# Small sealed robot arm for wash-down rooms

**Who needs it and why**
- Machine builders who equip packing lines for food and medical goods and for small electronics.
- These rooms are hosed down daily. Ordinary arms need jackets, which tear and hold dirt.
- The product is a six-axis industrial arm that works bare. It drives from a control cabinet that we already supply.
- Volume: 800 a year. It is a premium product; buyers pay for sealing and uptime.

**Performance**
- Payload 7 kg, gripper included. Its centre of mass lies up to 120 mm ahead of the tool face and 100 mm off the tool axis.
- Reach 717 mm, from the base's turning axis to the wrist centre.
- Repeatability 0.03 mm.
- The base turns through at least 300° at 400°/s; the tool turns at 800°/s.

**Size and mass**
- At most 25 kg.
- At most 260 mm wide with the arm straight ahead, as arms stand side by side.

**Environment**
- IP69K, with cleaning agents. Food-grade lubricants.
- No motor, cable or hose outside the arm, up to a tool connection near the wrist.
- Exhaust air must be led out of the room.

**Safety and service**
- When power or air fails, the arm stays where it is and the gripper keeps its part.
- Positions survive a year without mains. Anything that runs down is changed from outside.
- Lubricant is renewed with the drives in place.
- A refitted arm keeps its taught points.

**Must fit**
- Stand: flat top, four M10 threads on a 165 mm square, two 8 mm pins at (−64, −84) and (64, 84) mm from the centre.
- Tool face: ISO 9409-1-31.5-4-M5.
- Cabinet: 200 V, 1.2 kVA, with six servo amplifiers, 24 V brake outputs and the stop circuit.
- For the tool: 24 V, at least five inputs and five outputs, and air at 6 bar.

The designer's answer:

**What the load asks of each joint**

I start at the tool. The load weighs 7 × 9.81 = 69 N. Its centre of mass lies 200 mm ahead of the wrist centre if the tool face is 80 mm out, and 100 mm to the side. So J6 must hold 69 × 0.10 = 6.9 N m, and J5 and J4 at worst 69 × 0.224 = 15.4 N m. I rate the wrist at 16.6 N m. Stretched out at that rating, I estimate 53 N m on J3 and 110 on J2, the arm's own weight included. Those two need checking once the links are weighed.

For the reach I take a shoulder 50 mm ahead of the turning axis, an upper arm of 330, and a forearm of 335 set 35 above the elbow: 50 + 330 + √(335² + 35²) = 717 mm.

Repeatability settles the gearing. One arcminute of backlash in J1 moves the tool face, 797 mm away, by 0.23 mm. A planetary reducer of that class loses at once, so all six joints get strain-wave reducers with crossed-roller bearings.

**Thirteen leads and no cable outside**

The harness decides the layout more than the torque does. Twelve leads and an air tube go up through J1. They fill 157 mm² of a 24 mm bore, about a third, which leaves them free to twist. J1 therefore gets a hollow reducer, with its 400 W motor 52 mm behind the axis on a toothed belt.

At J2 I could do the same, but a 750 W motor beside a 36 mm hollow shaft reaches 18 + 84 = 102 mm from the axis. That is past the barrel's radius of 65 and into the neck, where the leads must run up. So motor and reducer lie end to end along the axis, 155 mm long together, and the leads cross on the other side through a journal with a 75 mm bore. That makes the turret a fork. The reducer is bolted to the far cheek, and a ball bearing on the journal carries the near side. Over its covers the turret is 232 mm wide.

The barrel has 1 mm of play at each end, while the reducer's dowels stand 6 mm out. The arm can't drop into a one-piece fork, so the near cheek is a piece of its own.

At the elbow, a coaxial drive would be 48 + 95 = 143 mm long in a housing 127 wide, and it would block the harness. The J3 motor therefore lies in the upper arm, 174 mm down a belt, which also keeps its 1.35 kg off the elbow. The J4 motor sits in the elbow housing, behind a hollow reducer and 42 mm off its axis. The J5 motor lies across the forearm, 135 mm behind the wrist. J6 is short enough to sit in the wrist itself.

Every lead is gripped on both sides of each joint it crosses, so that no twist reaches a plug. At J2 the leads have a loop of 140 mm or more, of which the swing takes 127 at most.

**Drives**

I count each motor at 70% of its rated torque:

- J1: 1.27 × 50 × 48/32 × 0.7 = 66.7, called 66 N m, with no weight to hold.
- J2: 2.39 × 80 × 0.7 = 134, called 130, against 110.
- J3: 1.27 × 51 × 36/28 × 0.7 = 58, against 53. This is the tightest.
- J4: 0.48 × 50 × 36/28 × 0.7 = 21.6, called 21, against 15.4.
- J5: 0.48 × 80 × 30/36 × 0.7 = 22, against 15.4.
- J6: 0.32 × 50 × 0.7 = 11, against 6.9.

The reducers' allowed averages lie above all of these. J1 turns at 450°/s with its motor at 5625 rpm of an allowed 6000, and J6 at 1000°/s with 8330 of 9000. Each motor has a spring brake that holds its rated torque; J2's has 2.39 N m against 110/80 = 1.38.

At full effort I estimate 420 N m of tilt on J1's bearing, which allows 450. A margin of 7% is too thin for an estimate, so this sum must be redone with the links' true weights before release. Along the diagonal, that tilt alone pulls a foot bolt with 420/0.233 = 1.8 kN.

J1 has a hard stop: a 12 mm stainless pin in a groove under the turret. With 340° of travel, only about 9.5 mm of metal is left between the groove's ends, so there is no room for a buffer. In an overrun the pin bends and is replaced. It takes about 220 J, which is too little for the loaded arm at top speed.

**Castings, covers and seams**

Stainless links would please the hygienist, but they have nearly three times the density of aluminium. The motors and reducers alone weigh 13.5 kg. The links are A356, painted white, with seats and threads masked.

At 800 a year, pressure-die tools don't pay. The links are hollow with undercuts, so they are sand cast with cores and walls of about 4 mm, with 1.5 mm left on the faces to be milled. The covers are open shells that leave a metal mould without a core, so they are gravity die cast, mostly 3 to 3.5 mm thick. Journals, hub, wrist ring and tool flange are turned; lids and most motor plates are laser cut.

Each cast cover lies on a 1 mm FKM gasket. A 7 mm pad at each bolt stops the squeeze at 0.8 mm, so it doesn't depend on the fitter's wrench. The two round lids lie on O-rings, and the connector plate on a flat gasket. The gap at each moving joint has a seal with two opposed lips, one against the jet and one for the lubricant.

The gripper valve sits in the forearm. It has two coils and keeps its state, and a check valve holds the pressure. It exhausts into the hollow arm, which is open down to a vent in the base, and a tube leads from there out of the room. A relief valve opens at 0.1 bar into a hose of its own, which also leads out of the room. If the inner tube bursts, its 2.5 mm bore lets out at most 400 l/min. In 5 m of a 10 mm hose that would lose 0.4 bar, so the hose has a bore of 16 mm: 0.023 × 5/0.016 × 0.6 × 33² = 4700 Pa, or 0.05 bar.

**Building it and getting back in**

The build runs from the base up: J1 drive, turret, then the upper arm with its J2 drive, and the near cheek to close the fork. The elbow slides into the arm's fork with the J3 and J4 reducers aboard; their motors follow. The forearm's screws are reached through a 42 mm hole behind the wrist, which is then capped. Wrist, the last harness clips and covers follow.

Grease goes in at the rear box for J1, behind the elbow cap for J3 and on top of the elbow for J4. At each of these places a second port lets the old grease out; with one port alone, fresh grease would only press on the seals. Oil is changed under a cover for J2 and J5 and under the tool flange for J6. The J2 motor is the bad one: to change it, the upper arm must come off the turret.

**Against the brief**

- Payload and its offsets: met at the wrist on rated torque. J2 at 110 of 130 N m and J3 at 53 of 58 rest on estimated loads, to be confirmed when the links are weighed.
- Reach: met, 717 mm.
- Repeatability: to be tested.
- Base travel and speeds: met, 340° at 450°/s and 1000°/s at the tool. Top speed is for under a second at a time.
- Mass: missed. I estimate 28.7 kg against 25. The reducers are the first place to look, but they weigh 7.5 kg in all and would have to lose half. Would the buyer take an arm of about 29 kg?
- Width: met, 232 mm.
- IP69K: to be tested; every arm also gets a leak test.
- Cleaning agents: not shown. Strong alkalis attack aluminium and common grades of FKM, so the buyer must name the agents, and the paint, the bare milled seams and the rubber must be proven against them before release.
- Food-grade lubricants: met but for the motors. The reducers' oil and grease are specified as H1, and so is the grease in the ball bearings and the leads' sleeves. The grease in the motors' own bearings isn't specified yet and must be ordered as H1 too.
- Nothing outside up to the tool connection: met; the socket lies 139 mm behind the wrist centre and the air outlets up to 175.
- Exhaust led away: met, also if an inner tube bursts, as the relief valve has its own hose out of the room.
- Holding without power: met by the brakes while the belts are whole. The brakes of J3, J4 and J5 act through their belts, so a torn belt lets the forearm or the wrist drop. The manual has the arm propped before anyone works under it, and these belts changed at a fixed life. Before release they must be shown to carry the peak torques with a wide margin, which pull with 145 N at J3, 51 at J4 and 38 at J5; their life has to be set from that.
- Gripper without air: provided for; how long it holds is to be tested.
- Positions without mains: met. C cells of about 7 Ah at 0.2 mA last 35,000 h, and their lid is on the rear plate.
- Lubricant with the drives in place: met for the oil of J2, J5 and J6. J1, J3 and J4 each have one port for fresh grease and one for the old. The two lie only 75° apart round the drive at J1, 40° at J3 and 78° at J4, so how well the grease is renewed is to be tested.
- Taught points: two reamed holes take the stand's pins; the refit error is to be tested.
- Stand and tool face: met. The foot has four 11 mm holes on a 165 mm square and 8 mm pin holes at (−64, −84) and (64, 84); the flange has four M5 threads on a 31.5 mm circle, a 40 mm pilot and a 5 mm pin hole.
- Cabinet: 200 V is met, with six motors for the six amplifiers and six 24 V brakes, which the stop circuit drops. The motors add up to 1.95 kW, so the power that a hard cycle draws has to be worked out, and the cycle on 1.2 kVA is to be tested.
- Tool services: met, with six inputs, six outputs, 24 V and two air outlets.
- Cost: not costed.

Only J1 has a hard stop; the other axes rely on software limits. That is a miss: if the control fails, J2 or J3 can swing the load past its range and into someone, so both must get hard stops, sized for the arm's energy at top speed. Stretched out and loaded, the arm has about 7 × 0.917² + 2.5 = 8.4 kg m² round J1, of which the 2.5 for the arm itself is my estimate. That makes 8.4 × 7.85²/2 = 259 J at J1's top speed, and so up to 259 × (380/450)² = 185 J at J2's. J1's pin takes only about 220 J, so that stop is a miss too and must be made stronger. J3's energy, and where stops of that strength find room beside the seals, have to be worked out.

The model that follows doesn't have these two stops, nor a stronger one at J1. All three hold up its release, and so do the new sum for the tilt on J1's bearing, the proof of the belts, the proof against the cleaning agents, the H1 grease for the motors and the buyer's answer on mass.

design.py (build123d, millimetres) builds the pieces and their assembly, and ends with product, the parts list, where each made piece names the folder of its shop programs. Its other words: bodies: what moves as one, the first standing still; joins: how the copies of a body hold; joints: a tree, each at 0 in the pose drawn; couples: gears, screws, belts and cables; cables: drawn only; order: each copy with the way it comes from, and how far; show: about six seconds of the product at work; stands: false if it is held, hung or bolted down; mounted: what a wall, door or bench holds; yearly: how many are made in a year; spec: the ratings, loads, sizes and flows of such a product; drives: what moves each axis; tools: tool points with their payload. Part 1 of 4:

FILE: design.py
"""Sealed six-axis cleanroom arm, 7 kg payload, 717 mm reach."""

import math
from dataclasses import dataclass
from functools import cache
from itertools import combinations

from build123d import *


# ---------------------------------------------------------------- axes and pose
SHOULDER_X, SHOULDER_Z = -50, 330  # J2 from the middle of the foot
UPPER_ARM = 330  # J2 to J3
ELBOW_RISE = 35  # J3 to the J4 line
FOREARM = 335  # J3 to the wrist centre
FLANGE_FACE = 80  # wrist centre to the tool face
LEAN, DIP, NOD = 25, 11, 25  # upper arm back from upright, forearm below level, wrist below the forearm

# ---------------------------------------------------------------- shared sizes
WALL = 4.0  # links
COVER_WALL = 3.3
STOCK = 1.5  # left on cast faces for the mill
RIM = 5.5  # gasket land
LUG = 5.5  # radius of the boss round a cover bolt
GASKET, SQUEEZED = 1.0, 0.8  # as cut and as fitted
PAD = 7  # round each bolt a cover keeps a pad of this diameter, which carries the gasket's eye and sets its squeeze
PLATE, SPACER = 3.42, 9.53  # gauges of lids and plates, and of the spacers under the J1 and J4 motor plates
TIGHT = 0.015  # an N7 seat is this much under its bearing
PIN_FIT = 0.02  # a dowel's hole is reamed so much under on its tight side and over on its loose side
CORD, CORD_DEPTH, CORD_WIDTH = 1.5, 1.15, 2.0  # O-ring round a pilot, and its recess: squeezed 23%, filled 77%
LID_CORD, LID_GROOVE = 1.8, (2.381, 1.35)  # O-ring under a lid, and its groove from a 3/32 inch end mill: squeezed 25%, filled 79%
RUBBER_FIT = 0.2  # a rubber cap or grommet is this much over its bore
LEAD = 0.5  # lead-in chamfer of seats
PITCH = {3: 0.5, 4: 0.7, 5: 0.8, 6: 1.0, 8: 1.25, 10: 1.0, 12: 1.0, 14: 1.0, 16: 1.5}  # from M10 on, fine threads
CLEAR = {3: 3.4, 4: 4.5, 5: 5.5, 6: 6.6, 8: 9.0}
HEAD = {3: 5.5, 4: 7.0, 5: 8.5, 6: 10.0, 8: 13.0}  # ISO 4762
KEY = {3: 2.5, 4: 3.0, 5: 4.0, 6: 5.0, 8: 6.0}
X, Y, Z = Vector(1, 0, 0), Vector(0, 1, 0), Vector(0, 0, 1)


@dataclass(frozen=True)
class Reducer:
    """A strain wave unit with a crossed roller bearing, built to order round a catalogue flexspline and wave generator; the circular spline is cut in its housing.
    Its output face is z = 0 and its body lies below."""
    size: int
    ratio: int
    cup: float  # catalogue length of the flexspline
    od: float
    body: float  # length of the housing
    boss_d: float  # output boss, on which the lip seal runs
    boss: float
    spigot_d: float
    spigot: float
    bore: float  # through the output
    bolts: tuple  # housing: circle, count, thread, grip
    output: tuple  # output: circle, count, thread, depth
    lid: float  # thickness of the input cover
    grams: int
    dowel: tuple  # two in the output: diameter, length, how deep they sit
    ring: tuple = ()  # O-ring in the output face: bore, cord
    tail: tuple = (0, 0)  # pilot behind the housing: diameter, height
    nose: tuple = (0, 0)  # pilot in front of it
    cover: tuple = (0, 0)  # input cover, where it is wider than the tail
    dowel_play: float = 0  # where the dowels are tight in the mating piece and slide into the output: how far the second one is free along their line

    @property
    def seat(self):
        return self.boss + self.body

    @property
    def pins(self):
        return circle(self.output[0], 2, 0)


@dataclass(frozen=True)
class Motor:
    """An AC servo motor with brake and absolute encoder, wound to order on a short stack as robot motors are: its rotor bears 22 to 29 kPa at rated torque.
    Its spring brake has two discs and holds the rated torque. Its flange face is z = 0 and its flatted shaft points to +z."""
    watts: int
    torque: float
    square: float
    corner: float  # diameter over the corners
    lengths: tuple  # stator, brake, encoder
    brake_d: float
    encoder_d: float
    pilot: tuple  # diameter, height
    shaft: tuple  # diameter, length
    bolts: tuple  # circle, thread, flange thickness
    grams: int
    brake_grams: int
    rpm: int = 6000


R1 = Reducer(40, 50, 27, 126, 34, 96, 8, 44, 3, 37, (116, 8, 5, 27), (62, 8, 6, 10), 10, 2750, (6, 14, 8), (72, 1.5), (104, 10))  # flat cup
R2 = Reducer(32, 80, 42, 112, 45, 80, 8, 44, 3, 14, (100, 8, 6, 37), (62, 8, 6, 10), 6, 2200, (6, 14, 8), (72, 1.5), (90, 6))  # long cup
R3 = Reducer(25, 50, 34, 85, 36, 60, 7, 26, 2, 16, (76, 8, 4, 28.5), (38, 8, 4, 9), 5, 1100, (4, 14, 5.5), (44, 1.5), (44, 5), cover=(68, 2), dowel_play=0.3)  # long cup
R4 = Reducer(17, 50, 26.5, 76, 22, 56, 7, 28, 2, 26, (68, 8, 3, 18.5), (36, 8, 3, 7.5), 4, 640, (3, 8, 4.5), (44, 1.5), (60, 10.5))  # long cup
R5 = Reducer(20, 80, 14, 67, 13.5, 40, 8.5, 18, 2, 0, (60, 8, 3, 10), (28, 8, 3, 6), 2, 420, (3, 8, 4.5), (34, 1.5), (54, 2), (50, 2.5))  # flat cup
R6 = Reducer(17, 50, 12.5, 58, 20, 38, 2, 18, 1.5, 8, (51, 6, 3, 16.5), (31.5, 6, 3, 6.5), 2.5, 340, (3, 8, 4.5))  # flat cup
MAIN_MOTOR = Motor(400, 1.27, 60, 78, (54, 25, 16), 54, 40, (50, 2.5), (14, 15), (70, 4, 7), 1350, 285)  # J1 and J3
# The J2 brake presses four faces at R21 with 100 N: 2.5 N m at a friction of 0.3, against the 1.38 of the stretched and loaded arm. J3's holds 1.27 against 0.81, the wrist's 0.48 against 0.26.
J2_MOTOR = Motor(750, 2.39, 84, 88, (44, 36, 16), 60, 34, (50, 2.5), (14, 17), (78, 4, 7), 1950, 550)
WRIST_MOTOR = Motor(150, 0.48, 40, 53, (46, 24, 15), 38, 32, (30, 2.5), (8, 14.5), (46, 3, 5), 560, 120, 6500)  # J4 and J5
J6_MOTOR = Motor(100, 0.32, 36, 36, (40, 20, 14), 34, 27, (16, 2.8), (6, 10), (29, 3, 0), 320, 67, 9000)

# ---------------------------------------------------------------- base (z up from the floor)
FOOT, FOOT_T, FOOT_HOLES, FOOT_HOLE = 190, 15, 165, 11  # for M10 bolts
BASE_R, NECK_R, BASE_TOP, FOOT_BLEND = 91, 81, 170, 2
BOX_X, BOX_Y, BOX_TOP, BULGE_TOP = 115, 55, 150, 126
J1_FACE = 171  # the turret's underside
J1_SEAT = J1_FACE - R1.seat
LEDGE = 8.5  # thickness of the ledges that the J1 and J2 reducers stand on
J1_SEAL = (96, 128, 6)
# A ductile stainless pin in the base runs in a groove under the turret, which ends J1 just past its range. The drive's 200 N m press it with 2.8 kN: 35 MPa on the turret, 70 in the pin.
# The range leaves no room for a buffer. In an overrun the pin bends and crushes its seats, at about 25 kN over 9 mm or 220 J, and is then renewed; stretched out and loaded, the arm has about 259 J at top speed, so this stop must be made stronger.
STOP_R, STOP_PIN, STOP_AT = 72.5, (12, 32, 24.5), 171.2
STOP_GROOVE = (12.7, 7)  # as wide as a 1/2 inch end mill; depth
HATCH_D, HATCH_RECESS, HATCH_DEPTH, HATCH_CIRCLE = 148, 177, 6.2, 165  # underside
HATCH_ORING = (153.5, LID_CORD)
FOOT_DOWELS = [(-64, -84), (64, 84)]  # for two 8 mm pins in the stand, so that a refitted arm keeps its taught points
FOOT_PAD = (-21, 47, 27)  # raised on the far edge of the foot: from and to x, height
WINDOW_Y, WINDOW_Z = 44, (20, 138)  # opening in the rear box
REAR_BOLTS = [(49 * u / 3, 79 + 32 * v) for u in (-3, -1, 1, 3) for v in range(-2, 3) if abs(u) == 3 or abs(v) == 2]  # all round, under 33 apart, so that the plate presses the whole gasket
ZERO_LUG = (70, -47)
BASE_PLUGS, RELIEF = [(98, -42), (98, 42)], (96, 0)
BASE_PLUG_BOSS = 14  # depth of the boss under each plug, into which a J1 grease line screws
EARTH = (98, -37, 64)  # face of the earth screw's boss, inside the rear box

# ---------------------------------------------------------------- turret (same frame)
FLARE = 0.55  # the turret widens by this for each mm above the base
CHEEK_IN, CHEEK_FLOOR, CHEEK_OUT, TURRET_HALF = 73, 80, 87, 116
CHEEK_PAD = 82  # under the J2 journal, thick enough for blind threads
BARREL_R, BARREL_HALF = 65, 72
CHEEK = [(SHOULDER_X, SHOULDER_Z, BARREL_R), (2, 240, 56)]  # circles x, z, r that the outline runs round
CHEEK_FLAT = [(SHOULDER_X + 2, SHOULDER_Z + 1, 41), (-10, 252, 37)]
DECK, DECK_BLEND = 240, 9  # and the radius with which it runs up into the cheeks
TURRET_BODY = [(-77, 175, 5), (77, 175, 5), (42, 200, 30), (45, DECK - 9, 8), (-47, DECK - 9, 8), (-41, 200, 30)]
TURRET_FLOOR = 182  # 10.5 thick from wall to wall: about 30 MPa under J2's peak torque
TURRET_BOLTS = [(-104, 351, 94), (-55, 237, 94), (18, 196, 90), (51, 246, 90), (0, 359, 94)]  # x, z, y of the head
CHEEK_BOLTS, CHEEK_BOLT_SEAT = [(-33, 185), (48, 185)], 84
CHEEK_SCREWS = [(-30, 224), (38, 224)]  # under the cover
CHEEK_DOWELS = [(-30, 208), (38, 208)]
CHEEK_PORT = (1, 215, 32)  # the harness leaves the turret here
TURRET_HATCH, TURRET_LID, TURRET_LID_CIRCLE = 74, 98, 88
LID_ORING = (77, LID_CORD)

# ---------------------------------------------------------------- upper arm (J2 at the origin, z toward J3)
FORK_IN, FORK_FLOOR, FORK_OUT, ARM_HALF = 65, 70, 81, 110
FORK = [(0, UPPER_ARM, 48), (24, 159, 48)]
FORK_FLAT = [(3, UPPER_ARM - 14, 36), (24, 170, 35)]
# z, front, rear, half width at the front, half width at the side, x where the side begins
NECK = [(8, -62, 58, 56, 64, -30), (60, -49, 60, 50, 62, -16), (105, -42, 65, 52, 65, -8), (150, -36, 68, 60, 74, -6), (200, -31, 63, 66, 77, -10), (262, -33, 52, 68, 77, -16)]
NECK_BLEND, NECK_CROWN = 7, 80  # radius at both ends of the neck, and along its parting
RIDGE = (8, 226)  # where the two scoops of the fork meet
SCOOP_FRONT, SCOOP_REAR, SCOOP_DEPTH = 19.5, 25, 45  # slopes, and how deep the front one is rounded
FOLD_R = 71  # the rear scoop is dished to this radius round the folded forearm, whose corners swing 68
FORK_BOLTS = [(-41, 322, 92), (-17, 168, 92), (28, 118, 88), (64, 172, 92), (34, 354, 88)]
ARM_PLUG, FORK_PLUG = (-22, 110, 55), (36, 286)
ARM_PLUG_BOSS = (14, 15)  # inside, under that plug: diameter, depth
J2_SEAT = CHEEK_IN - R2.seat
J2_BEARING, J2_SEAL, J2_DRIVE_SEAL = (80, 100, 10), (85, 104, 6), (80, 116, 6)
J3_MOTOR_Y = 80  # face of the J3 motor
FORK_PAD = {1: 76, -1: 73}  # under the J3 hub and the J3 journal, thick enough for blind threads

# ---------------------------------------------------------------- elbow housing (J3 at the origin, the forearm toward -x)
ELBOW_HALF, ELBOW_R, ELBOW_BELLY = 63.5, 49, 55
ELBOW_FRONT, ELBOW_REAR, CAP_HEIGHT = -88, 51, 10
# x, half width, bottom, top, corner radius
ELBOW_BOX = [(-100, 52, -6, 81, 17), (-70, 52, -20, 81, 17), (-35, 52, -36, 81, 18), (10, 51, -40, 79, 20), (64, 48, -37, 73, 22)]
CAP = (48.5, -37.5, 74, 22)
CAP_BOLTS = [(y, z) for y in (-36, 36) for z in (-26, 62)]
ELBOW_PLUGS = [(-72, -24), (-72, 24)]
J3_PORT_Y, J3_PORT_AT = 33, (0, 40)  # grease ports of the J3 reducer, reached through its well from the rear: y, and degrees above the level
ELBOW_LUG = (-45, -24, 60)  # under each end of the barrel: x, z, y of its end
J3_FACE = 61.5  # output of the J3 reducer
J3_BEARING, J3_SEAL, J3_DRIVE_SEAL = (40, 52, 7), (44, 56, 5), (60, 90, 6)
J4_FACE = -89
J4_SEAL = (56, 82, 5)

# ---------------------------------------------------------------- forearm (origin on the J4 line above J3)
NOSE_R, FORE_HIGH, FORE_HALF, FORE_FLANGE, FORE_PANEL = 42.5, 44, 48, 54, 63
PANEL = [(-FOREARM + 2, 0, 31), (-162, 0, 31)]
PANEL_HOLES = [(12 - FOREARM, z) for z in (-23, 23)]
FORE_BOLTS = [(-FOREARM - 37, 0), *[(x, s * z) for x, z in ((-FOREARM, 37), (-216, 38), (-98, 38)) for s in (-1, 1)]]
FORE_WALL = 9  # rear wall, on the J4 output
WRIST_GAP, RING_GAP, WRIST_SWING = 27, 37, 125  # half widths between the bosses and between the cheeks
J5_MOTOR_Y, RAIL_Z = 42.5, 22
J5_BEARING, J5_SEAL, J5_DRIVE_SEAL = (50, 65, 7), (50, 60, 4), (40, 50, 4)
RIB_X, RIB_Y, RIB_T = -228, 45, 6  # braces the open near side and carries the clip that ends the J4 twist
ACCESS_X, ACCESS = -273, (42, 7)  # capped hole behind the wrist, through which a straight driver reaches the J4 output screws
PAD_X, PAD_Y, PAD_TOP = -177, 16, 47  # tool socket and air outlets, so far forward that an angled plug 25 high clears the upper arm in every pose
TOOL_SOCKET, AIR_OUTLETS = (PAD_X - 19, PAD_Y), [(PAD_X + 17, PAD_Y), (PAD_X, PAD_Y)]

# ---------------------------------------------------------------- wrist (origin at the wrist centre, the flange toward -x)
WRIST_R, WRIST_HALF, WRIST_ROOM = 40, 26, 19.5
WRIST_RELIEF = 42.3  # radius of its milled sides, which clear the forearm's bosses
RING_D, RING_FROM, RING_TO, RING_SPIGOT, SPIGOT_END = 70, 47, 73, 64, 56
J6_FACE, J6_PLATE = 70, 3
J6_LEDGE = J6_FACE - R6.seat - J6_PLATE
J6_SEAL, RING_LIP = (46, 58, 3.5), 1  # the ring's lip keeps jets off the seal
FLANGE_PILOT, FLANGE_RECESS, FLANGE_CIRCLE, FLANGE_PIN = 40, 20, 31.5, 5  # ISO 9409-1-31.5-4-M5
FLANGE_SCREWS, FLANGE_DOWELS = (75, 105, 165, 195, 255, 285), (-22.5, 22.5)  # degrees from the pin hole

# ---------------------------------------------------------------- belts, 3GT: teeth of the reducer's pulley, the motor's and the belt; width
BELT_PITCH = 3
BELT1, BELT3, BELT4, BELT5 = (48, 32, 75, 9), (36, 28, 148, 9), (36, 28, 60, 6), (30, 36, 123, 6)
GAUGE = {BELT1: 6.35, BELT3: 4.76, BELT4: 6.35, BELT5: PLATE}  # of each motor's plate

# ---------------------------------------------------------------- leads through the joints and their diameters, those that go furthest first
LEADS = {"J6 power": 4.2, "J6 encoder": 3, "tool": 5, "J5 power": 4.2, "air": 4, "J5 encoder": 3, "J4 power": 4.2, "J4 encoder": 3,
         "J3 power": 5, "J3 encoder": 3, "J2 power": 5.5, "J2 encoder": 3, "earth": 2.5}
IN_J1, IN_J3, IN_J4 = 13, 8, 6  # how many of them pass there
BAND = ["J5 encoder", "J6 encoder", "air", "J6 power", "tool", "J3 power", "J5 power", "J4 power", "J4 encoder", "J3 encoder"]  # side by side between the J2 brake and its journal, the thickest in the middle


def pitch_radius(teeth):
    return teeth * BELT_PITCH / (2 * math.pi)


def centres(belt):
    """The distance between the pulleys at which this belt is taut."""
    b = belt[2] * BELT_PITCH - math.pi * (pitch_radius(belt[0]) + pitch_radius(belt[1]))
    return (b + math.sqrt(b * b - 8 * (pitch_radius(belt[0]) - pitch_radius(belt[1])) ** 2)) / 4


def polar(r, degrees):
    return r * math.cos(math.radians(degrees)), r * math.sin(math.radians(degrees))


def circle(d, count, start=None):
    """Points on a bolt circle; half a step off the first axis unless a start is given."""
    return [polar(d / 2, (180 / count if start is None else start) + 360 * k / count) for k in range(count)]


@cache
def bundle(count):
    """The first leads packed tight: the place of each about the middle of the bundle, and its diameter."""
    radii = [d / 2 for d in LEADS.values()][:count]
    at = [complex(*polar(2.5 * math.sqrt(k + 0.5), 137.5 * k)) for k in range(count)]
    for squeeze in range(1500, -100, -1):
        outer = max(range(count), key=lambda k: abs(at[k]) + radii[k])
        at[outer] *= 1 - max(squeeze, 0) / 1e4
        for j, k in combinations(range(count), 2):
            apart = at[k] - at[j]
            push = max(radii[j] + radii[k] - abs(apart), 0) / 2 * apart / abs(apart)
            at[j], at[k] = at[j] - push, at[k] + push
    return at, 2 * max(abs(p) + r for p, r in zip(at, radii))


def grip(count):
    """The bore of a shut clamp, whose rubber liner then presses on every outer lead."""
    return math.floor(2 * bundle(count)[1] - 0.4) / 2


def facing(at, way):
    """A plane at a point that looks along an axis."""
    return Plane(origin=at, z_dir=way, x_dir=Y if abs(Vector(way).X) > 0.9 else X)


def spots(plane, points):
    return [plane.from_local_coords((u, v, 0)) for u, v in points]


def side(y):
    """The plane for an outline in x and z."""
    return Plane.XZ.offset(-y)


HATCH_BOLTS, LID_BOLTS = circle(HATCH_CIRCLE, 12), circle(TURRET_LID_CIRCLE, 6)
J3_BELT_TILT, J4_BELT_TILT = 8, 14  # the motors stand so many degrees off the line straight down from their reducers
J3_DRIVE = facing((0, J3_MOTOR_Y, UPPER_ARM), Y).location * Rot(0, 0, 90 - J3_BELT_TILT)  # x runs to the motor
J3_PLATE_SCREWS = [(centres(BELT3) - x, y) for x in (46, 70) for y in (-27, 27)]
J5_MOTOR_X = -FOREARM + centres(BELT5)
J5_PLATE_SCREWS = [(J5_MOTOR_X + x, z) for x in (-40, 20) for z in (-28, 28)]
CHEEK_CLIP, FORK_CLIP, FORE_CLIP = (4, 260, 85), (-4, 252, 76), (RIB_X, -14.5, RIB_Y)  # screws of the harness clips: x, z, seat
CHEEK_EARTH = (26, 277)  # the turret's earth screw, on the level of the cheek's clip and behind it
ELBOW_CLIP = (41, -40, 6)  # seat of the clip that holds the J4 leads


# ================================================================ modelling helpers
def hull(circles, grow=0.0):
    """The outline that runs round these circles (u, v, r), which stand in anticlockwise order."""
    rings = [(Vector(u, v), r + grow) for u, v, r in circles]
    turns = [math.atan2(*tuple(b - a)[1::-1]) - math.acos((r - s) / (b - a).length) for (a, r), (b, s) in zip(rings, rings[1:] + rings[:1])]
    on = lambda ring, t: ring[0] + Vector(math.cos(t), math.sin(t)) * ring[1]
    edges = []
    for k, ring in enumerate(rings):
        sweep_angle = (turns[k] - turns[k - 1]) % (2 * math.pi)
        edges.append(Edge.make_three_point_arc(on(ring, turns[k - 1]), on(ring, turns[k] - sweep_angle / 2), on(ring, turns[k])))
        edges.append(Edge.make_line(on(ring, turns[k]), on(rings[(k + 1) % len(rings)], turns[k])))
    return Face(Wire(edges))


def oblong(u0, u1, v0, v1, r):
    """The corner circles of a rounded rectangle."""
    return [(u0 + r, v0 + r, r), (u1 - r, v0 + r, r), (u1 - r, v1 - r, r), (u0 + r, v1 - r, r)]


def slab(circles, y0, y1, grow=0.0, mode=Mode.ADD):
    """An outline in x and z, extruded from y0 to y1."""
    extrude(side(y0) * hull(circles, grow), amount=y1 - y0, dir=Y, mode=mode)


def drafted(circles, half, crown, mode=Mode.ADD):
    """An outline in x and z, drafted both ways from the parting at y = 0, where it is larger by crown."""
    loft([side(y) * hull(circles, grow) for y, grow in ((-half, 0), (0, crown), (half, 0))], ruled=True, mode=mode)


def rods(points, way, d, length, mode=Mode.ADD, taper=0.0):
    """Round bosses or holes that start at these points and run along way."""
    with Locations(*[facing(p, way) for p in points]):
        if taper:
            Cone(d / 2, d / 2 - length * math.tan(math.radians(taper)), length, align=(Align.CENTER, Align.CENTER, Align.MIN), mode=mode)
        else:
            Cylinder(d / 2, length, align=(Align.CENTER, Align.CENTER, Align.MIN), mode=mode)


def spun(profile):
    """A body of revolution about z, from its half section (r, z)."""
    with BuildPart() as part:
        with BuildSketch(Plane.XZ):
            with BuildLine():
                Polyline(*profile, close=True)
            make_face()
        revolve(axis=Axis.Z)
    return part.part


def revolved(profile, points=((0, 0, 0),), way=Z, mode=Mode.ADD):
    shape = spun(profile)
    with Locations(*[facing(p, way) for p in points]):
        add(shape, mode=mode)


# ---------------------------------------------------------------- machined features; at lies in the finished face, way looks out of it
@dataclass
class Flat:
    """A milled face, w by h round at."""
    at: tuple
    way: Vector
    w: float
    h: float
    r: float = 0  # corner radius, where it is a pocket
    over: float = STOCK + 2

    def cut(self):
        with BuildSketch(facing(self.at, self.way)) as area:
            RectangleRounded(self.w, self.h, self.r) if self.r else Rectangle(self.w, self.h)
        extrude(area.sketch, amount=self.over, dir=self.way, mode=Mode.SUBTRACT)


@dataclass
class Seat:
    """Round pockets with a flat floor. A fit is H7 and has a lead-in."""
    at: list
    way: Vector
    d: float
    depth: float
    fit: bool = False
    over: float = 0.5
    cored: float = 0  # the diameter that is already open

    def cut(self):
        r = self.d / 2
        mouth = [(r, -LEAD), (r + LEAD, 0), (r + LEAD, 0.01), (0, 0.01)] if self.fit else [(r, self.over), (0, self.over)]
        revolved([(0, -self.depth), (r, -self.depth), *mouth], self.at, self.way, Mode.SUBTRACT)


@dataclass
class Scallop:
    """A round-ended notch for a bolt's head, open toward out."""
    at: tuple
    way: Vector
    out: Vector
    d: float
    run: float = 16
    over: float = 22

    def cut(self):
        with BuildSketch(Plane(self.at, x_dir=self.out, z_dir=self.way)) as notch:
            SlotCenterPoint((self.run / 2, 0), (self.run, 0), self.d)
        extrude(notch.sketch, amount=self.over, dir=self.way, mode=Mode.SUBTRACT)


@dataclass
class Spigot:
    """A round pilot, left standing in a milled ring."""
    at: list
    way: Vector
    d: float
    depth: float
    outer: float

    def cut(self):
        r = self.d / 2
        revolved([(r - LEAD, 0), (r, -LEAD), (r, -self.depth), (self.outer / 2, -self.depth), (self.outer / 2, 0)], self.at, self.way, Mode.SUBTRACT)


@dataclass
class Groove:
    """A round groove as wide as its cutter; it runs so many degrees each way from its middle, which is counted from the first axis."""
    at: list
    way: Vector
    d: float
    width: float
    depth: float
    half: float = 180
    middle: float = 0

    def cut(self):
        with BuildSketch(facing(self.at[0], self.way)) as track:
            if self.half < 180:
                SlotArc(Edge.make_three_point_arc(*[polar(self.d / 2, self.middle + a) for a in (-self.half, 0, self.half)]), self.width)
            else:
                Circle((self.d + self.width) / 2)
                Circle((self.d - self.width) / 2, mode=Mode.SUBTRACT)
        extrude(track.sketch, amount=self.depth, dir=-self.way, mode=Mode.SUBTRACT)


@dataclass
class Slot:
    """Slots along x through a wall: they let a motor's plate slide to tension its belt, or take the second of two dowels."""
    at: list
    way: Vector
    d: float
    depth: float
    slide: float = 3

    def cut(self):
        with BuildSketch(*[Plane(at, x_dir=X, z_dir=self.way) for at in self.at]) as slots:
            SlotCenterToCenter(self.slide, self.d)
        extrude(slots.sketch, amount=self.depth, dir=-self.way, mode=Mode.SUBTRACT)


@dataclass
class Land:
    """A cover's face, lowered by the fitted gasket but for a pad at each bolt. width: of its widest place."""
    at: list
    way: Vector
    outline: Face
    width: float = RIM

    def cut(self):
        with BuildPart() as skim:
            extrude(Face(self.outline.outer_wire().offset_2d(1)), amount=SQUEEZED, dir=-self.way)
            rods(self.at, -self.way, PAD, SQUEEZED, Mode.SUBTRACT)
        add(skim.part, mode=Mode.SUBTRACT)


@dataclass
class Fork:
    """The two inner faces of a fork, half from at to each side, cut by a disc that enters through the bore."""
    at: list
    way: Vector
    d: float
    half: float

    def cut(self):
        rods([Vector(self.at[0]) - self.way * self.half], self.way, self.d, 2 * self.half, Mode.SUBTRACT)


@dataclass
class Drill:
    """Drilled holes, full size to depth; reamed for a dowel, or countersunk to a diameter."""
    at: list
    way: Vector
    d: float
    depth: float
    ream: bool = False
    sink: float = 0
    angle: float = 140

    def cut(self):
        r, mouth = self.d / 2, max(self.sink, self.d) / 2
        edge = [(r, r - mouth), (mouth, 0)] if self.sink else []
        revolved([(0, -self.depth - r / math.tan(math.radians(self.angle / 2))), (r, -self.depth), *edge, (mouth, 0.2), (0, 0.2)], self.at, self.way, Mode.SUBTRACT)


@dataclass
class Tap:
    """Tapped holes: full thread to depth and drilled two pitches deeper, or through a wall of that depth."""
    at: list
    way: Vector
    m: int
    depth: float
    through: bool = False
    angle: float = 140

    @property
    def d(self):
        return round(self.m - PITCH[self.m] + 0.01, 1)

    @property
    def drilled(self):
        return self.depth + (0.3 if self.through else 2 * PITCH[self.m])

    def cut(self):
        r = self.d / 2
        end = [(0, -self.drilled), (self.m / 2, -self.drilled)] if self.through else [(0, -self.drilled - r / math.tan(math.radians(self.angle / 2))), (r, -self.drilled), (r, -self.depth), (self.m / 2, -self.depth)]
        revolved([*end, (self.m / 2, 0.2), (0, 0.2)], self.at, self.way, Mode.SUBTRACT)


def dowel_holes(at, way, d, depth, tight=False):
    return Drill(at, way, d + (-PIN_FIT if tight else PIN_FIT), depth, ream=True)


def dowel_slot(at, way, d, depth):
    """Holds its dowel across, and leaves it free along the line to the other one."""
    return Slot(at, way, d + PIN_FIT, depth, slide=1)


def lid_groove(at, way, ring):
    return Groove([at], way, sum(ring), *LID_GROOVE)


def zero_mark(at, way):
    """A dimple, drilled in a jig from the joint's bore. At the joint's zero it stands in line with its partner on the next link"""
    return Drill([Vector(at) + way * 0.3], way, 2, 0.8, angle=118)


def sealed_seat(at, way, d, depth, cored):
    """The bore for a pilot, with the recess for its O-ring."""
    return [Seat([at], way, d + 2 * CORD_WIDTH, CORD_DEPTH, cored=cored), Seat([Vector(at) - way * CORD_DEPTH], way, d, depth - CORD_DEPTH, fit=True, cored=cored)]


POINT = math.tan(math.radians(20))  # height of a 140 degree drill point for each mm of radius


def machined(blank, cuts, room=None):
    """A casting or a turned blank, less its core, with its features cut in order."""
    with BuildPart() as part:
        add(blank)
        if room:
            add(room, mode=Mode.SUBTRACT)
        for feature in cuts:
            feature.cut()
    return part.part


def on_side(points, y):
    return [(p[0], y, p[1]) for p in points]


def on_level(points, z):
    return [(p[0], p[1], z) for p in points]


def on_end(points, x):
    return [(x, p[0], p[1]) for p in points]


def about(centre, points):
    return [(centre[0] + u, centre[1] + v) for u, v in points]


# ================================================================ base
def bulge(radius, corner_x, grow=0.0):
    """The shoulder that leads from the round body to the rear box."""
    half = [(1, 6.8 - radius, 6), (corner_x, 6.5 - radius, 6), (110 - 0.77 * corner_x, 7 - BOX_Y, 6)]
    return hull(half + [(x, -y, r) for x, y, r in half[::-1]], grow)


def base_radius(z):
    return BASE_R + (NECK_R - BASE_R) * (z - FOOT_T) / (BASE_TOP - FOOT_T)


@cache
def base_skin():
    foot = oblong(-FOOT / 2, FOOT / 2, -FOOT / 2, FOOT / 2, (FOOT - FOOT_HOLES) / 2)
    with BuildPart() as skin:
        loft([Plane.XY.offset(z) * hull(foot, grow) for z, grow in ((-STOCK, 0.2), (FOOT_T - 2, -0.1), (FOOT_T - 0.6, -0.7), (FOOT_T, -2))], ruled=True)
        revolved([(0, 5), (base_radius(5), 5), (base_radius(BASE_TOP + STOCK), BASE_TOP + STOCK), (0, BASE_TOP + STOCK)])
        fillet(skin.edges(Select.NEW), FOOT_BLEND)
        loft([Plane.XY.offset(z) * bulge(base_radius(z) + 0.5, x, grow) for z, x, grow in ((8, 28, 0), (BULGE_TOP - 3, 31, -0.3), (BULGE_TOP, 31, -3))], ruled=True)
        box = oblong(40, BOX_X + STOCK, -BOX_Y, BOX_Y, 4)
        loft([Plane.XY.offset(z) * hull(box, grow) for z, grow in ((-STOCK, 2.7), (BOX_TOP - 2, 0), (BOX_TOP, -2))], ruled=True)
        rods(on_level([ZERO_LUG], BOX_TOP - 4), Z, 13, 18, taper=3)
        rods(on_level(BASE_PLUGS, BOX_TOP - 2), Z, 15, 2.5 + STOCK, taper=5)
        rods(on_level([RELIEF], BOX_TOP - 2), Z, 24, 2.5 + STOCK, taper=5)
        pad = oblong(*FOOT_PAD[:2], 70, FOOT / 2 - 0.3, 2)
        loft([Plane.XY.offset(z) * hull(pad, grow) for z, grow in ((FOOT_T - 4, 0), (FOOT_PAD[2], -0.4))], ruled=True)
    return skin.part


@cache
def base_room():
    top, under = BASE_TOP - WALL - 1, J1_SEAT - LEDGE
    with BuildPart() as room:
        revolved([(0, -6), (HATCH_D / 2, -6), (HATCH_D / 2, FOOT_T - 2.5), (base_radius(18) - WALL, 18), (base_radius(top) - WALL, top), (0, top)])
        loft([Plane.XY.offset(z) * bulge(base_radius(z) + 0.5, x, -WALL) for z, x in ((FOOT_T + 1.5, 28), (BULGE_TOP - WALL, 31))], ruled=True)
        extrude(Plane.XY.offset(FOOT_T - 1) * hull(oblong(45, BOX_X - 10.5, WALL - BOX_Y, BOX_Y - WALL, 4)), amount=BOX_TOP - WALL - FOOT_T + 1, dir=Z)
        extrude(Plane.YZ.offset(BOX_X - 15) * hull(oblong(-WINDOW_Y, WINDOW_Y, *WINDOW_Z, 6)), amount=25, dir=X)
        revolved([(0, under), (R1.od / 2 + 5, under), (R1.od / 2 + 5, top + 2), (0, top + 2)], mode=Mode.SUBTRACT)  # well of the J1 reducer
        rods(on_level(BASE_PLUGS, BOX_TOP), -Z, 14, BASE_PLUG_BOSS, Mode.SUBTRACT)
        rods(on_level([RELIEF], BOX_TOP), -Z, 24, 8.5, Mode.SUBTRACT)
        rods([(STOP_R, 0, BASE_TOP)], -Z, 2 * STOP_PIN[0], STOP_PIN[2] + 7.5, Mode.SUBTRACT)
        rods(on_level(HATCH_BOLTS, 5), Z, 10.5, 14, Mode.SUBTRACT)
        extrude(Plane.YZ.offset(EARTH[0] + STOCK) * hull([(-BOX_Y - 5, EARTH[2], 5), (*EARTH[1:], 5)]), amount=14, dir=-X, mode=Mode.SUBTRACT)
        rods([(0, 0, under - 2)], Z, R1.tail[0] - 2 * STOCK, 20)
        rods([(0, 0, J1_SEAT + STOCK)], Z, R1.od + 0.6 - 2 * STOCK, 50)
    return room.part


FOOT_DRILL = Drill(on_level(circle(FOOT_HOLES * math.sqrt(2), 4), FOOT_T), Z, FOOT_HOLE, FOOT_T + 5)
BASE_MARK = zero_mark((0, base_radius(BASE_TOP - 4), BASE_TOP - 4), Y)
BASE_CUTS = [
    Flat((10, 0, 0), -Z, FOOT + 40, FOOT + 10),
    Seat([(0, 0, 0)], -Z, HATCH_RECESS, HATCH_DEPTH, cored=HATCH_D),
    lid_groove((0, 0, HATCH_DEPTH), -Z, HATCH_ORING),
    Tap(on_level(HATCH_BOLTS, HATCH_DEPTH), -Z, 4, 8.5),
    Drill(on_level(FOOT_DOWELS, 0), -Z, 8, 9, ream=True),
    Flat((0, 0, BASE_TOP), Z, 2 * NECK_R + 4, 2 * NECK_R + 4),
    Seat([(0, 0, BASE_TOP)], Z, R1.od + 0.6, BASE_TOP - J1_SEAT, cored=R1.tail[0] - 2 * STOCK),
    Seat([(0, 0, BASE_TOP)], Z, J1_SEAL[1], J1_SEAL[2] + 0.5, fit=True, cored=R1.od + 0.6),
    dowel_holes([(STOP_R, 0, BASE_TOP)], Z, STOP_PIN[0], STOP_PIN[2] + 1, tight=True),
    Seat([(0, 0, J1_SEAT)], Z, R1.tail[0], LEDGE + 1, fit=True, cored=R1.tail[0] - 2 * STOCK),
    Tap(on_level(circle(*R1.bolts[:2]), J1_SEAT), Z, R1.bolts[2], LEDGE, through=True),
    Seat(on_level(BASE_PLUGS, BOX_TOP + 0.5), Z, 17, 0, over=3),
    Tap(on_level(BASE_PLUGS, BOX_TOP + 0.5), Z, 6, BASE_PLUG_BOSS + 0.5, through=True),
    Seat(on_level([RELIEF], BOX_TOP + 0.5), Z, 26, 0, over=3),
    Tap(on_level([RELIEF], BOX_TOP + 0.5), Z, 16, 9, through=True),
    Flat((BOX_X, 0, BOX_TOP / 2), X, 2 * BOX_Y + 12, BOX_TOP + 8, over=6),
    Tap(on_end(REAR_BOLTS, BOX_X), X, 4, 7),
    Seat([EARTH], X, 12, 0, over=3),
    Tap([EARTH], X, 4, 8),
]


def make_base():
    return machined(base_skin(), [FOOT_DRILL, *BASE_CUTS, BASE_MARK], base_room())


# ================================================================ turret and its near cheek
def flare(inset=0.0, mode=Mode.INTERSECT):
    """The cone that the turret, its cheeks and their covers widen along."""
    r = NECK_R - inset * math.hypot(1, FLARE)
    revolved([(0, J1_FACE - 10), (r - 10 * FLARE, J1_FACE - 10), (r + 250 * FLARE, J1_FACE + 250), (0, J1_FACE + 250)], mode=mode)


@cache
def turret_form(s):
    """The turret with its far (1) or its near (-1) cheek, before it is split."""
    inner, out = CHEEK_IN - STOCK, CHEEK_OUT + STOCK
    with BuildPart() as blend:
        for t in (-1, 1):
            rows = [(inner - DECK_BLEND + y, DECK_BLEND + rise) for y, rise in [polar(DECK_BLEND, a) for a in (-90, -70, -50, -30, -10)]]
            loft([side(t * y) * hull(TURRET_BODY, grow) for y, grow in rows])
            slab(TURRET_BODY, t * rows[-1][0], t * (CHEEK_IN + 1), rows[-1][1])
        slab(CHEEK, -out, out, -0.2, Mode.INTERSECT)
    with BuildPart() as form:
        ends = [(CHEEK_IN + 2, 0.2), (CHEEK_OUT - 3, -4)]
        loft([side(y) * hull(TURRET_BODY, grow) for y, grow in [(-y, grow) for y, grow in ends[::-1]] + [(0, 1.6)] + ends], ruled=True)
        add(blend.part)
        loft([side(s * y) * hull(CHEEK, grow) for y, grow in ((inner, 0.3), (out, 0))], ruled=True)
        flare()
        rods(on_side(CHEEK_BOLTS, s * 50), s * Y, 18, CHEEK_BOLT_SEAT + STOCK - 50, taper=1.5)
    return form.part


@cache
def cheek_pocket(s):
    """The hollow of a cheek, under its cover."""
    with BuildPart() as pocket:
        slab(CHEEK, s * (CHEEK_FLOOR + STOCK), s * (CHEEK_OUT + 6), -RIM)
        flare(WALL)
        rods(on_side(TURRET_BOLTS, s * CHEEK_IN), s * Y, 2 * LUG, 30, Mode.SUBTRACT)
    return pocket.part


@cache
def turret_skin():
    with BuildPart() as skin:
        add(turret_form(1))
        rods([(0, 0, DECK - 6)], Z, TURRET_LID, 5.5 + STOCK, taper=3)  # stock for the lid's seat
        rods(on_side(CHEEK_BOLTS, -50), -Y, 18, CHEEK_BOLT_SEAT + STOCK - 50, taper=1.5)
        split(bisect_by=side(-CHEEK_IN), keep=Keep.BOTTOM)
        extrude(skin.faces().sort_by(Axis.Y)[0], amount=STOCK)
    return skin.part


@cache
def turret_room():
    with BuildPart() as room:
        drafted([(x, z, r - WALL - 0.3) for x, z, r in TURRET_BODY], CHEEK_IN + 2, 1.2)
        slab(oblong(-100, 100, 150, 260, 5), 7 - CHEEK_IN, CHEEK_IN + 1, mode=Mode.INTERSECT)
        flare(WALL)
        rods([(0, 0, J1_FACE - 5)], Z, 2 * NECK_R + 20, 5 + TURRET_FLOOR - 0.5 - J1_FACE, Mode.SUBTRACT)
        revolved([(STOP_R - 14, J1_FACE), (100, J1_FACE), (100, TURRET_FLOOR + 3), (STOP_R - 10, TURRET_FLOOR + 3), (STOP_R - 14, TURRET_FLOOR - 1)], mode=Mode.SUBTRACT)  # rib over the stop's groove
        rods([(0, 0, J1_FACE)], Z, TURRET_HATCH - 1, TURRET_FLOOR + STOCK - J1_FACE, Mode.SUBTRACT)
        rods(on_level(LID_BOLTS, DECK), -Z, 12, 13, Mode.SUBTRACT)
        for s in (-1, 1):
            rods(on_side(CHEEK_BOLTS, s * 80), -s * Y, 16, 32, Mode.SUBTRACT)
        rods(on_side(CHEEK_SCREWS + CHEEK_DOWELS, -80), Y, 14, 28, Mode.SUBTRACT)
        rods([(0, 0, DECK - 20)], Z, TURRET_HATCH - 2 * STOCK, 28)
        rods([(0, 0, J1_FACE - 8)], Z, R1.spigot_d - 10, 30)
        rods(on_side([CHEEK_PORT], -50), -Y, CHEEK_PORT[2], 28)
        add(cheek_pocket(1))
        rods([(SHOULDER_X, 60, SHOULDER_Z)], Y, R2.spigot_d - 2 * STOCK, 25)
    return room.part


SHOULDER = (SHOULDER_X, SHOULDER_Z)
TUBE1 = (28, 24, 38)  # J1 guide tube: outside, bore, collar
TUBE_RIM = 2  # a guide tube's rim is shut in between its link and the reducer's spigot
J1_RECESS, J4_RECESS = R1.spigot + TUBE_RIM + 0.1, R4.spigot + TUBE_RIM + 0.1
FLARE_NORMAL = Vector(0, 1, -FLARE).normalized()
TURRET_MARKS = [zero_mark((0, NECK_R + 4 * FLARE, J1_FACE + 4), FLARE_NORMAL), zero_mark((SHOULDER_X - BARREL_R - 0.2, CHEEK_IN + 4, SHOULDER_Z), -X)]
TURRET_CUTS = [
    Flat((0, 0, J1_FACE), -Z, 2 * NECK_R + 10, 2 * NECK_R + 10, over=5),
    Seat([(0, 0, J1_FACE)], -Z, R1.spigot_d, J1_RECESS, fit=True, cored=R1.spigot_d - 10),
    Seat([(0, 0, J1_FACE + J1_RECESS)], -Z, TUBE1[2], TURRET_FLOOR + 2 - J1_FACE - J1_RECESS, fit=True, cored=R1.spigot_d - 10),
    Groove([(0, 0, J1_FACE)], -Z, 2 * STOP_R, *STOP_GROOVE, STOP_AT),
    dowel_holes(on_level(R1.pins[:1], J1_FACE), -Z, R1.dowel[0], 7),
    dowel_slot(on_level(R1.pins[1:], J1_FACE), -Z, R1.dowel[0], TURRET_FLOOR + 1 - J1_FACE),
    Drill(on_level(circle(*R1.output[:2]), J1_FACE), -Z, CLEAR[6], TURRET_FLOOR + 3 - J1_FACE),
    Seat([(0, 0, DECK - 0.5)], Z, TURRET_LID + 2, 0, over=4, cored=TURRET_HATCH - 2 * STOCK),
    Seat([(0, 0, DECK - 0.5)], Z, TURRET_HATCH, DECK - 0.5 - TURRET_FLOOR, cored=R1.spigot_d - 10),
    lid_groove((0, 0, DECK - 0.5), Z, LID_ORING),
    Tap(on_level(LID_BOLTS, DECK - 0.5), Z, 4, 8.5),
    Flat((-25, CHEEK_OUT, 285), Y, 200, 240),
    Seat(on_side([SHOULDER], CHEEK_FLOOR), Y, 78, 0, over=3, cored=R2.spigot_d - 2 * STOCK),
    Drill(on_side(about(SHOULDER, circle(*R2.output[:2])), CHEEK_FLOOR), Y, CLEAR[6], 10),
    Tap(on_side(TURRET_BOLTS, CHEEK_OUT), Y, 4, 9),
    Seat(on_side(CHEEK_BOLTS, CHEEK_BOLT_SEAT), Y, 17, 0, over=10),
    Tap(on_side(CHEEK_BOLTS, CHEEK_BOLT_SEAT), Y, 8, 14),
    Flat((0, -CHEEK_IN, 205), -Y, 190, 84),
    Tap(on_side(CHEEK_BOLTS, -CHEEK_IN), -Y, 8, 16.5),
    Tap(on_side(CHEEK_SCREWS, -CHEEK_IN), -Y, 6, 11),
    dowel_holes(on_side(CHEEK_DOWELS, -CHEEK_IN), -Y, 6, 9, tight=True),
    Seat(on_side([SHOULDER], CHEEK_IN), -Y, 2 * BARREL_R + 6, 0, over=3, cored=R2.spigot_d - 2 * STOCK),
    Seat(on_side([SHOULDER], CHEEK_IN), -Y, R2.spigot_d, CHEEK_FLOOR - CHEEK_IN + 1, fit=True, cored=R2.spigot_d - 2 * STOCK),
    dowel_holes(on_side(about(SHOULDER, R2.pins[:1]), CHEEK_IN), -Y, R2.dowel[0], 9),
    dowel_slot(on_side(about(SHOULDER, R2.pins[1:]), CHEEK_IN), -Y, R2.dowel[0], CHEEK_FLOOR + 1 - CHEEK_IN),
]


def make_turret():
    return machined(turret_skin(), [*TURRET_CUTS, *TURRET_MARKS], turret_room())


@cache
def cheek_skin():
    with BuildPart() as skin:
        add(turret_form(-1))
        split(bisect_by=side(-CHEEK_IN), keep=Keep.TOP)
        extrude(skin.faces().sort_by(Axis.Y)[-1], amount=STOCK)
    return skin.part


@cache
def cheek_room():
    with BuildPart() as room:
        add(cheek_pocket(-1))
        rods(on_side([CHEEK_CLIP, CHEEK_EARTH], -CHEEK_IN), -Y, 12, CHEEK_CLIP[2] + STOCK - CHEEK_IN, Mode.SUBTRACT)
        rods(on_side([SHOULDER], -CHEEK_IN), -Y, J2_JOURNAL[0], CHEEK_PAD + STOCK - CHEEK_IN, Mode.SUBTRACT)
        rods(on_side(CHEEK_DOWELS, -CHEEK_IN), -Y, 13, 11, Mode.SUBTRACT)
        rods(on_side([SHOULDER], -CHEEK_IN + 8), -Y, J2_SEAL[0] - 2 * STOCK, 25)
        rods(on_side([CHEEK_PORT], -CHEEK_IN + 8), -Y, CHEEK_PORT[2] - 2 * STOCK, 29)
    return room.part


J2_JOURNAL = (102, 95, 12)  # flange diameter, bolt circle, screws
CHEEK_ORING = (36, 2.5)  # round the harness port

CHEEK_CUTS = [
    Flat((-15, -CHEEK_IN, 283), Y, 220, 240),
    Seat(on_side([CHEEK_PORT], -CHEEK_IN), Y, CHEEK_ORING[0] + 2 * CHEEK_ORING[1], 2, cored=CHEEK_PORT[2] - 2 * STOCK),
    Seat(on_side([CHEEK_PORT], -CHEEK_IN), Y, CHEEK_PORT[2], CHEEK_FLOOR - CHEEK_IN + 2, cored=CHEEK_PORT[2] - 2 * STOCK),
    Drill(on_side(CHEEK_BOLTS, -CHEEK_IN), Y, CLEAR[8], 15),
    Drill(on_side(CHEEK_SCREWS, -CHEEK_IN), Y, CLEAR[6], 10),
    dowel_holes(on_side(CHEEK_DOWELS, -CHEEK_IN), Y, 6, 7),
    Flat((-25, -CHEEK_OUT, 285), -Y, 200, 240),
    Seat(on_side([SHOULDER], -CHEEK_PAD), -Y, J2_JOURNAL[0] + 1, 0, over=3, cored=J2_SEAL[0] - 2 * STOCK),
    *sealed_seat((SHOULDER_X, -CHEEK_PAD, SHOULDER_Z), -Y, J2_SEAL[0] + 0.2, CHEEK_PAD - CHEEK_IN + 1, J2_SEAL[0] - 2 * STOCK),  # the journal centres itself in its bearing, and is then screwed down
    Tap(on_side(about(SHOULDER, circle(*J2_JOURNAL[1:])), -CHEEK_PAD), -Y, 3, 5),
    Tap(on_side(TURRET_BOLTS, -CHEEK_OUT), -Y, 4, 9),
    Seat(on_side(CHEEK_BOLTS, -CHEEK_BOLT_SEAT), -Y, 17, 0, over=10),
    Seat(on_side(CHEEK_SCREWS, -CHEEK_FLOOR), -Y, 13, 0, over=8),
    Seat(on_side([CHEEK_PORT], -CHEEK_FLOOR), -Y, CHEEK_PORT[2] + 5, 0, over=3, cored=CHEEK_PORT[2]),
    Seat(on_side([CHEEK_CLIP, CHEEK_EARTH], -CHEEK_CLIP[2]), -Y, 14, 0, over=3),
    Tap(on_side([CHEEK_EARTH], -CHEEK_CLIP[2]), -Y, 4, 6.5),
    Tap(on_side([CHEEK_CLIP], -CHEEK_CLIP[2]), -Y, 3, 7),
    Flat((0, -78, J1_FACE), -Z, 130, 30, over=5),
    Groove([(0, 0, J1_FACE)], -Z, 2 * STOP_R, *STOP_GROOVE, 30, 90),
]


def make_near_cheek():
    return machined(cheek_skin(), CHEEK_CUTS, cheek_room())


# ================================================================ domed covers of turret and upper arm
def dome(outline, flat, y0, y1, foot=0.0, crown=0.0):
    """Sections that rise upright from an outline and curve in to a smaller flat; foot and crown grow the two ends."""
    sections = []
    for h in (0, 0.2, 0.4, 0.6, 0.8, 1):
        t = 0.1 * h + 0.9 * h ** 2.2
        circles = [tuple(a + t * (b - a) for a, b in zip(low, high)) for low, high in zip(outline, flat)]
        sections.append(side(y0 + h * (y1 - y0)) * hull(circles, foot + h * (crown - foot)))
    return sections


SCALLOP, SCALLOP_RUN = 10.5, 16  # width and length of the notch for a cover bolt's head


def outward(outline, x, z):
    """The shortest way from a bolt to its cover's edge."""
    a, b = [Vector(c[0], 0, c[1]) for c in outline]
    along = min(max((Vector(x, 0, z) - a).dot(b - a) / (b - a).dot(b - a), 0), 1)
    return (Vector(x, 0, z) - a - (b - a) * along).normalized()


@cache
def cover_casting(outline, flat, seam, half, bolts, flared):
    rim = seam + SQUEEZED - STOCK
    with BuildPart() as room:
        loft(dome(outline, flat, rim - 1, half - COVER_WALL, -WALL, -2))
        if flared:
            flare(COVER_WALL)
        for x, z, head in bolts:
            rods([(x, rim - 2, z)], Y, 2 * LUG, half - rim, Mode.SUBTRACT, taper=-5)
            end, r = outward(outline, x, z) * SCALLOP_RUN, SCALLOP / 2 + COVER_WALL  # the full wall runs round and under each scallop
            loft([side(y) * hull([(x, z, r), (x + end.X, z + end.Z, r)], grow) for y, grow in ((head - COVER_WALL, 0), (half, 1))], ruled=True, mode=Mode.SUBTRACT)
    with BuildPart() as cover:
        loft(dome(outline, flat, rim, half))
        fillet(cover.faces().sort_by(Axis.Y)[-1].edges(), 5)
        if flared:
            flare()
        add(room.part, mode=Mode.SUBTRACT)
    return cover.part


def cover_cuts(outline, seam, bolts, s):
    """The gasket face, and a scallop and a hole for each bolt; s is 1 on the far side and -1 on the near side."""
    x, z = [sum(c[k] for c in outline) / 2 for k in (0, 1)]
    cuts = [Flat((x, s * seam, z), -s * Y, 200, 290), Land(on_side(bolts, s * seam), -s * Y, side(s * seam) * hull(outline)), Drill(on_side(bolts, s * seam), -s * Y, CLEAR[4], 15)]
    return cuts + [Scallop((x, s * head, z), s * Y, outward(outline, x, z), SCALLOP, SCALLOP_RUN) for x, z, head in bolts]


def turret_cover_casting(s):
    far = cover_casting(tuple(CHEEK), tuple(CHEEK_FLAT), CHEEK_OUT, TURRET_HALF, tuple(TURRET_BOLTS), True)
    return far if s > 0 else mirror(far, Plane.XZ)


def arm_cover_casting(s):
    far = cover_casting(tuple(FORK), tuple(FORK_FLAT), FORK_OUT, ARM_HALF, tuple(FORK_BOLTS), False)
    return far if s > 0 else mirror(far, Plane.XZ)


def make_far_turret_cover():
    return machined(turret_cover_casting(1), cover_cuts(CHEEK, CHEEK_OUT, TURRET_BOLTS, 1))


def make_near_turret_cover():
    return machined(turret_cover_casting(-1), cover_cuts(CHEEK, CHEEK_OUT, TURRET_BOLTS, -1))


def make_far_arm_cover():
    return machined(arm_cover_casting(1), cover_cuts(FORK, FORK_OUT, FORK_BOLTS, 1))


def make_near_arm_cover():
    return machined(arm_cover_casting(-1), cover_cuts(FORK, FORK_OUT, FORK_BOLTS, -1))


# ================================================================ upper arm
J3_PLATE_HOLES = [(J3_DRIVE * Pos(x, y, 0)).position for x, y in J3_PLATE_SCREWS]


def neck_sections(grow=0.0):
    """A flat front between two facets, with a slight ridge on the parting for draft."""
    sections = []
    for z, front, rear, front_half, half, facet in NECK:
        near = [(front + 10, 9 - front_half, 9), (facet + 4, 12 - half, 12), (rear - 17, 16 - half, 16)]
        circles = [(front + NECK_CROWN, 0, NECK_CROWN), *near, (rear - NECK_CROWN, 0, NECK_CROWN), *[(x, -y, r) for x, y, r in near[::-1]]]
        sections.append(Plane.XY.offset(z) * hull(circles, grow))
    return sections


@cache
def fork_gap(grow=0.0):
    """What the elbow and the folded forearm swing through: a round scoop in front and a flatter one behind."""
    half, ridge = FORK_IN + grow, Vector(RIDGE[0], 0, RIDGE[1])
    front = Plane(ridge, x_dir=-Y, z_dir=Z.rotate(Axis.Y, SCOOP_FRONT))
    rear = Plane(ridge, x_dir=Y, z_dir=X.rotate(Axis.Y, SCOOP_REAR))
    with BuildSketch() as trough:
        with Locations((0, -SCOOP_DEPTH)):
            Ellipse(half, SCOOP_DEPTH + min(grow, WALL))
            Rectangle(2 * half, 130, align=(Align.CENTER, Align.MAX))
    folded = Vector(0, 0, UPPER_ARM) - rear.y_dir * ELBOW_RISE
    with BuildPart() as gap:
        revolved([(0, 48), (FOLD_R - 16 + grow, 48), (FOLD_R + grow, -J4_FACE - 3), (FOLD_R + grow, 150), (0, 150)], [folded], rear.z_dir)
        extrude(front * trough.sketch, amount=200, both=True)
        extrude(rear * hull(oblong(-half, half, -grow, 200, 14 + grow)), amount=110, both=True)
    return gap.part


@cache
def arm_form():
    """The upper arm before the gap of its fork is taken out."""
    end = BARREL_HALF + STOCK
    with BuildPart() as form:
        revolved([(0, -end), (BARREL_R - 0.4, -end), (BARREL_R + 0.9, 0), (BARREL_R - 0.4, end), (0, end)], way=Y)
        loft(neck_sections())
        fillet(form.edges(Select.NEW), NECK_BLEND)
        drafted(FORK, FORK_OUT + STOCK, 1.4)
        fillet(form.edges(Select.NEW), NECK_BLEND)
    return form.part


@cache
def arm_room():
    ledge, shoulder = J2_SEAT - LEDGE, J2_SEAL[2] + J2_BEARING[2] + 1 - BARREL_HALF
    with BuildPart() as room:
        loft(neck_sections(-WALL))
        slab(FORK, -FORK_OUT - 8, FORK_OUT + 8, -RIM)
        add(fork_gap(FORK_FLOOR - FORK_IN), mode=Mode.SUBTRACT)
        rods([(0, ledge, 0)], Y, 2 * BARREL_R - 3, 71, Mode.SUBTRACT)
        rods([(0, shoulder + 4, 0)], -Y, 2 * BARREL_R - 3, 30, Mode.SUBTRACT)
        revolved([(0, -BARREL_HALF - 8), (J2_BEARING[1] / 2 - 3, -BARREL_HALF - 8), (J2_BEARING[1] / 2 - 3, shoulder + 4), (BARREL_R - WALL, shoulder + 12), (BARREL_R - WALL, ledge),
                  (R2.tail[0] / 2 - STOCK, ledge), (R2.tail[0] / 2 - STOCK, J2_SEAT + STOCK), (R2.od / 2 - 1, J2_SEAT + STOCK), (R2.od / 2 - 1, BARREL_HALF + 8), (0, BARREL_HALF + 8)], way=Y)
        for s in (-1, 1):
            rods(on_side(FORK_BOLTS, s * (FORK_IN + 1)), s * Y, 2 * LUG, 30, Mode.SUBTRACT)
            rods([(0, s * FORK_IN, UPPER_ARM)], s * Y, 71, FORK_PAD[s] + STOCK - FORK_IN, Mode.SUBTRACT)
            rods([(0, s * (FORK_IN - 4), UPPER_ARM)], s * Y, {1: HUB[0], -1: J3_SEAL[0]}[s] - 4, 22)
            for d, under in (ARM_PLUG_BOSS, (21, WALL)):  # the plug's boss, with the full wall round its recess
                rods([(ARM_PLUG[0], s * (ARM_PLUG[2] - under), ARM_PLUG[1])], s * Y, d, 25, Mode.SUBTRACT)
        slab(oblong(-50, 80, 196, 250, 3), FORK_IN - 0.5, FORK_FLOOR - 0.5, mode=Mode.SUBTRACT)  # web under the J3 motor plate
        rods([p + Y * STOCK for p in J3_PLATE_HOLES], -Y, 12, J3_MOTOR_Y + 1 - FORK_IN, Mode.SUBTRACT)
        rods(on_side([FORK_CLIP], -FORK_IN), -Y, 12, FORK_CLIP[2] + STOCK - FORK_IN, Mode.SUBTRACT)
    return room.part


HUB = (50, 70, 61, 8)  # J3 drive hub: spigot, flange, bolt circle, screws
J3_JOURNAL = (64, 54, 8)  # flange diameter, bolt circle, screws
J3_JOURNAL_SEAT = facing((0, -FORK_PAD[-1], UPPER_ARM), Y).location * Rot(0, 0, -10)  # turned so that the harness passes between two screw heads
HUB_DOWELS = circle(HUB[2], 2, 0)
ELBOW_AXIS = (0, UPPER_ARM)
ARM_MARKS = [zero_mark((0.3 - BARREL_R, BARREL_HALF - 4, 0), -X), zero_mark((0, FORK_IN + 4, UPPER_ARM + FORK[0][2] + 0.2), Z)]
ARM_CUTS = [
    *[cut for s in (1, -1) for cut in (
        Flat((12, s * FORK_OUT, 245), s * Y, 126, 272),
        Seat([(0, s * BARREL_HALF, 0)], s * Y, 2 * BARREL_R + 2, 0, over=3 if s > 0 else 12, cored=J2_BEARING[1] - 6),
        Tap(on_side(FORK_BOLTS, s * FORK_OUT), s * Y, 4, 9),
        Seat([(0, s * FORK_PAD[s], UPPER_ARM)], s * Y, 72, 0, over=10, cored=40),
        Seat([(ARM_PLUG[0], s * ARM_PLUG[2], ARM_PLUG[1])], s * Y, 13, 0, over=14),
        Tap([(ARM_PLUG[0], s * ARM_PLUG[2], ARM_PLUG[1])], s * Y, 6, 10),
        Tap(on_side([FORK_PLUG], s * FORK_FLOOR), s * Y, 5, FORK_FLOOR - FORK_IN, through=True))],
    Seat([(0, BARREL_HALF, 0)], Y, R2.od + 1, BARREL_HALF - J2_SEAT, cored=R2.tail[0] - 2 * STOCK),
    Seat([(0, BARREL_HALF, 0)], Y, J2_DRIVE_SEAL[1], J2_DRIVE_SEAL[2] + 0.5, fit=True, cored=R2.od + 1),
    Seat([(0, J2_SEAT, 0)], Y, R2.tail[0], LEDGE + 1, fit=True, cored=R2.tail[0] - 2 * STOCK),
    Tap(on_side(circle(*R2.bolts[:2]), J2_SEAT), Y, R2.bolts[2], LEDGE, through=True),
    *sealed_seat((0, FORK_PAD[1], UPPER_ARM), Y, HUB[0], FORK_PAD[1] - FORK_IN + 1, HUB[0] - 4),
    Tap(on_side(about(ELBOW_AXIS, circle(*HUB[2:])), FORK_PAD[1]), Y, 4, 7.1),
    dowel_holes(on_side(about(ELBOW_AXIS, HUB_DOWELS), FORK_PAD[1]), Y, 4, 7, tight=True),
    Seat(J3_PLATE_HOLES, Y, 15, 0, over=8),
    Tap(J3_PLATE_HOLES, Y, 4, 8),
    Seat([(0, -BARREL_HALF, 0)], -Y, J2_SEAL[1], J2_SEAL[2] + 0.5, fit=True, cored=J2_BEARING[1] - 6),
    Seat([(0, J2_SEAL[2] + 0.5 - BARREL_HALF, 0)], -Y, J2_BEARING[1] - TIGHT, J2_BEARING[2] + 0.5, fit=True, cored=J2_BEARING[1] - 6),
    *sealed_seat((0, -FORK_PAD[-1], UPPER_ARM), -Y, J3_SEAL[0], FORK_PAD[-1] - FORK_IN + 1, J3_SEAL[0] - 4),
    Tap(spots(Plane(J3_JOURNAL_SEAT), circle(*J3_JOURNAL[1:])), -Y, 3, 4.8),
    Seat(on_side([FORK_CLIP], -FORK_CLIP[2]), -Y, 14, 0, over=8),
    Tap(on_side([FORK_CLIP], -FORK_CLIP[2]), -Y, 3, 7),
]


def make_upper_arm():
    with BuildPart() as skin:
        add(arm_form())
        add(fork_gap(), mode=Mode.SUBTRACT)
    return machined(skin.part, [*ARM_CUTS, *ARM_MARKS], arm_room())
